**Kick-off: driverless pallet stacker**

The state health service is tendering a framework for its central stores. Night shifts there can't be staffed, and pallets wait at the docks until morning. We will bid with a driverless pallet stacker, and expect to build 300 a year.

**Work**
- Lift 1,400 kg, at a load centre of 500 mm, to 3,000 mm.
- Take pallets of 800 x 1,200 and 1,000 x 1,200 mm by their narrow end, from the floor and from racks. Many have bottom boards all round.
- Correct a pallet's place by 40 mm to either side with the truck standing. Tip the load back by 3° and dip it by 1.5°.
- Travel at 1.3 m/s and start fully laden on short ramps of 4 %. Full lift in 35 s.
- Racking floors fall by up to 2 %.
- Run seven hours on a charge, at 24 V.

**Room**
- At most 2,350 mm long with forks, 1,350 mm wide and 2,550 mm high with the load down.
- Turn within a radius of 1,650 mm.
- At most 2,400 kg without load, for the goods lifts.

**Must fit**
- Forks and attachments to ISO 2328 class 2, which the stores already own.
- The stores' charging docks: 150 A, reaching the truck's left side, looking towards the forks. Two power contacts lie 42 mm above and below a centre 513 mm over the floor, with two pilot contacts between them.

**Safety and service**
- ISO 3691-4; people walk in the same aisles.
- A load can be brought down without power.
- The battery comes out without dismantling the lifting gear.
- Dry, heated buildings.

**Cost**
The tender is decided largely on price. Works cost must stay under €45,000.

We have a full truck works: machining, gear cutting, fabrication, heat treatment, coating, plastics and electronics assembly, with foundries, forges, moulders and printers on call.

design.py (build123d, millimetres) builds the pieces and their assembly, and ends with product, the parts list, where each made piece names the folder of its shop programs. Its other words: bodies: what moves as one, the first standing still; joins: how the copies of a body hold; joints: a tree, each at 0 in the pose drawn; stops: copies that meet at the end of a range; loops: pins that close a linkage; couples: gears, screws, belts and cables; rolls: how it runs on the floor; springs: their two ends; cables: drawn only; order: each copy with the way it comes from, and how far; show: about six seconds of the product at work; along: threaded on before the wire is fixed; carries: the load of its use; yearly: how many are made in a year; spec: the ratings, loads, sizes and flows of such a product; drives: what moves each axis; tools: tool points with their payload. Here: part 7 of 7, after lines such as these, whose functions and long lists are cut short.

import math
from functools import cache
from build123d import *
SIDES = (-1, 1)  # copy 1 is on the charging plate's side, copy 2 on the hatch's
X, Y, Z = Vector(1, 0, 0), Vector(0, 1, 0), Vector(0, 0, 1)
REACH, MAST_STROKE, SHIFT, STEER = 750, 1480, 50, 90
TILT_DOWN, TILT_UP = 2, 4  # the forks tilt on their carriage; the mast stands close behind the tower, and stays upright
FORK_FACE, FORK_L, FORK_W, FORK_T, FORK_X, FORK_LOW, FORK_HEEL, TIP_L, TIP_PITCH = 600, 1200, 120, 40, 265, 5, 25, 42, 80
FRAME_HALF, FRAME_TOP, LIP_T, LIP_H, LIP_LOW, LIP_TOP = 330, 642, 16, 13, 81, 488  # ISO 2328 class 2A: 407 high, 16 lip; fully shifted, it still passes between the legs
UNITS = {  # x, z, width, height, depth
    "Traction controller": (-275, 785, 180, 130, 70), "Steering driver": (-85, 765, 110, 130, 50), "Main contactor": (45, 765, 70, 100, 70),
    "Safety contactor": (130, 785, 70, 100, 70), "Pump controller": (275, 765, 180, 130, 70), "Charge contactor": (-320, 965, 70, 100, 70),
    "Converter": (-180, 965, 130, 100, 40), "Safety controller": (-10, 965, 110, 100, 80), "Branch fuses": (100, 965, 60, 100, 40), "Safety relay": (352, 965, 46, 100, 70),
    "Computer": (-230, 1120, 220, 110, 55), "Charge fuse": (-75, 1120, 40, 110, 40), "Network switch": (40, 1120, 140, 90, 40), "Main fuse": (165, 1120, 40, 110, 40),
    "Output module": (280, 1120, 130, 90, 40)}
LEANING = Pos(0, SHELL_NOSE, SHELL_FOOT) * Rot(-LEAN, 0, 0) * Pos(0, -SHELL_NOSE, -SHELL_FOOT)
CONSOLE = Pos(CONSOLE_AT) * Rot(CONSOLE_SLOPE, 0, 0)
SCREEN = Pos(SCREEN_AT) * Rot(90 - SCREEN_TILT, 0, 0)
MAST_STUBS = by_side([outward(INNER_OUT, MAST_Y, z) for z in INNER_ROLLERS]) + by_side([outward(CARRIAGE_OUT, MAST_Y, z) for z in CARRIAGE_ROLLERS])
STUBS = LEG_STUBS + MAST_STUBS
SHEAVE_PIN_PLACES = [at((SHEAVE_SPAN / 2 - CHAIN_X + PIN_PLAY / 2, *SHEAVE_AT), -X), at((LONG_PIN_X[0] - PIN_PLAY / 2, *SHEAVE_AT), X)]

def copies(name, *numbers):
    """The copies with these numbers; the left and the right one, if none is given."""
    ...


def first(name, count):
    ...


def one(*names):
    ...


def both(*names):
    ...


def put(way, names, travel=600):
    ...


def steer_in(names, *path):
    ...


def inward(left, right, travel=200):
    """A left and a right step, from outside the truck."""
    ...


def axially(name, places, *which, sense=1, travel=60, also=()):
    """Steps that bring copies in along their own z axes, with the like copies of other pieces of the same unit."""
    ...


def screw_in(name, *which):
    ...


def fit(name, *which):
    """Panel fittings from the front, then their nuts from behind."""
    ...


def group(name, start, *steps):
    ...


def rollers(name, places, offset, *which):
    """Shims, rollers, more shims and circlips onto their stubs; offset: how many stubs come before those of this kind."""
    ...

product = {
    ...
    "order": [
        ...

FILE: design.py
        *(group(f"sheave {n}", f"Sheave-{n}", put(s * X, [f"Sheave bearing inner-{n}", f"Sheave bearing outer-{n}"], 40), put(s * X, f"Sheave spacer-{n}"), put(-s * X, f"Sheave spacer-{n + 2}")) for n, s in enumerate(SIDES, 1)),
        group("inner mast", "Crown plate-1", put(-Z, both("Inner rail")), put(-Y, one("Inner tie") + both("Switch vane", "Low vane")), put(-Y, "Crown band-1"), put(Y, "Crown rib-1"), put(-Z, first("Sheave hanger", 6)),
              *axially("Roller stub", STUBS, 5, 6, 7, 8), *rollers("Mast roller", MAST_STUBS, 4, 1, 2, 3, 4), put(Y, "@sheave 1"), put(Y, "@sheave 2"), put(Y, "Hose pulley-1"), put(-X, "Long sheave pin-1", 185), put(X, "Short sheave pin-1", 70), *axially("Sheave circlip", SHEAVE_PIN_PLACES, travel=8),
              put(-Z, "@fork carriage", 700)),
        put(Z, "@inner mast", 2100), *screw_in("Ram head screw"),
        *(step for n, s in enumerate(SIDES, 1) for step in (
            group(f"fork {n}", f"Fork-{n}", put(-Y, copies("Fork hook", 2 * n - 1, 2 * n)), put(Y, f"Tip sensor-{n}"), *screw_in("Tip screw", 2 * n - 1, 2 * n)),
            steer_in(f"@fork {n}", -s * FORK_X * X, (LIP_H + 1) * Z, 900 * Y))),
        steer_in(both("Fork latch"), 32 * Z, 100 * Y), put(Y, "Pallet camera-1"), *screw_in("Pallet camera screw"),
        # supply and controls
        put(-Y, "Battery plug-1"),
        group("panel", "Electrical panel-1", put(-Y, "Panel grommet-1"), put(-Y, one(*UNITS)), *screw_in("Unit screw"), put(-Y, first("Standoff", 4)), put(-Y, "Valve board-1"), *screw_in("Board screw")),
        steer_in("@panel", -40 * Y, 20 * Z, -600 * Y), *screw_in("Panel screw"), *inward(*both("Stop legend")), *fit("Stop button", 1, 2), *fit("Side lamp"),
        # tower
        group("lidar", "Lidar plate-1", put(Z, one("Lidar base", "Lidar window", "Lidar cap")), *screw_in("Lidar screw")),
        group("tower", "Tower foot-1", put(Z, "Tower column-1"), put(Z, "Head floor-1"), put(-Y, "Head shell-1"), put(Z, "Head lid-1"), *fit("Dome lamp"), *fit("Speaker"), *fit("Tower camera"),
              put(Y, "Head back-1"), *screw_in("Head back screw"), put(Z, "@lidar"), *screw_in("Lidar plate screw"), put(-Y, both("Sensor yoke")), *screw_in("Yoke screw"),
              put(-Y, both("Sensor grommet") + one("Screen grommet")), put(Y, both("Cable saddle")), *screw_in("Saddle screw"),
              put(-Y, one("Lower sensor", "Lower dome")), put(-Y, one("Upper sensor", "Upper dome")), *screw_in("Trunnion screw")),
        put(-Y, "@tower"), *screw_in("Tower screw"),
        # bumper and covers
        group("bumper", "Bumper tube-1", put(Z, both("Bumper tab")), put(-Z, "Strip backing-1"), put(Y, both("Tube plug"), 20), put(-Y, "Front strip-1")), put(-Y, "@bumper"), *screw_in("Bumper screw"), *inward(*both("Side strip")),
        *(step for n, (s, pod) in enumerate(zip(SIDES, one("Left pod", "Right pod")), 1) for step in (
            group(f"pod {n}", pod, put(-Z, f"Scanner-{n}"), *screw_in("Scanner screw", 2 * n - 1, 2 * n)), put(s * X, f"@pod {n}"))), *screw_in("Pod screw"),
        group("shell", "Front shell-1", put(Y, first("Shell bracket", 4)), put(-Y, "Fascia-1"), put(Plane(LEANING).y_dir * -1, one("Status lamp", "Light bar")), *fit("Stop button", 3)),
        group("screen", "Screen bracket-1", *(put(Plane(SCREEN).z_dir, name) for name in one("Screen case", "Touch panel")), *screw_in("Screen screw"), put(Plane(SCREEN).z_dir, "Screen bezel-1"), *screw_in("Bezel screw")),
        put(-Y, "@screen"), *screw_in("Screen bracket screw"), *fit("Service port"), put(Y, "Tower back-1", 30), *screw_in("Tower back screw"),
        put(Z, both("Plunger sleeve")), *screw_in("Plunger sleeve screw"),  # they would bar the tower back's way in
        *inward("Left cover-1", "Right cover-1"), *screw_in("Cover screw"), put(-X, "Charger grommet-1"), group("hatch", "Hatch-1", put(X, "Valve plate-1")), put(X, "@hatch"), *screw_in("Hatch screw"),
        *(group(f"contact {n}", name, *screw_in("Strip stud", n)) for n, name in enumerate(both("Power strip", "Pilot strip"), 1)),
        group("charger", "Charger box-1", put(-X, "Insulator-1"), *(put(-X, f"@contact {n}") for n in range(1, 5)), *screw_in("Strip screw"), put(X, both("Stud nut", "Contact post")),
              put(X, both("Power lug", "Pilot lug")), put(X, copies("Stud nut", 3, 4, 5, 6))),
        put(-X, "@charger"), *screw_in("Charger screw"),
        # shell and console go on last, so eight screws from outside lay the fuses and controllers open
        put(-Y, "@shell"), *screw_in("Shell screw"), group("console", "Console-1", *fit("Console button"), *fit("Key switch"), put(Z, "Screen foot-1")),
        steer_in("@console", -26 * Plane(CONSOLE).y_dir, 6 * Plane(CONSOLE).z_dir, -16 * Plane(CONSOLE).y_dir, -600 * Y), *screw_in("Console screw")],
    "show": [
        {"move": {"traction": -240}, "seconds": 1}, {"move": {"reach": REACH, "shift": SHIFT}, "seconds": 1}, {"move": {"lift": 50, "tilt": TILT_UP}, "seconds": 0.5},
        {"move": {"lift": MAST_STROKE, "shift": -SHIFT}, "seconds": 1.5}, {"move": {"shift": 0, "lift": 200}, "seconds": 1.2}, {"move": {"reach": 0, "steer": STEER}, "seconds": 1}]}
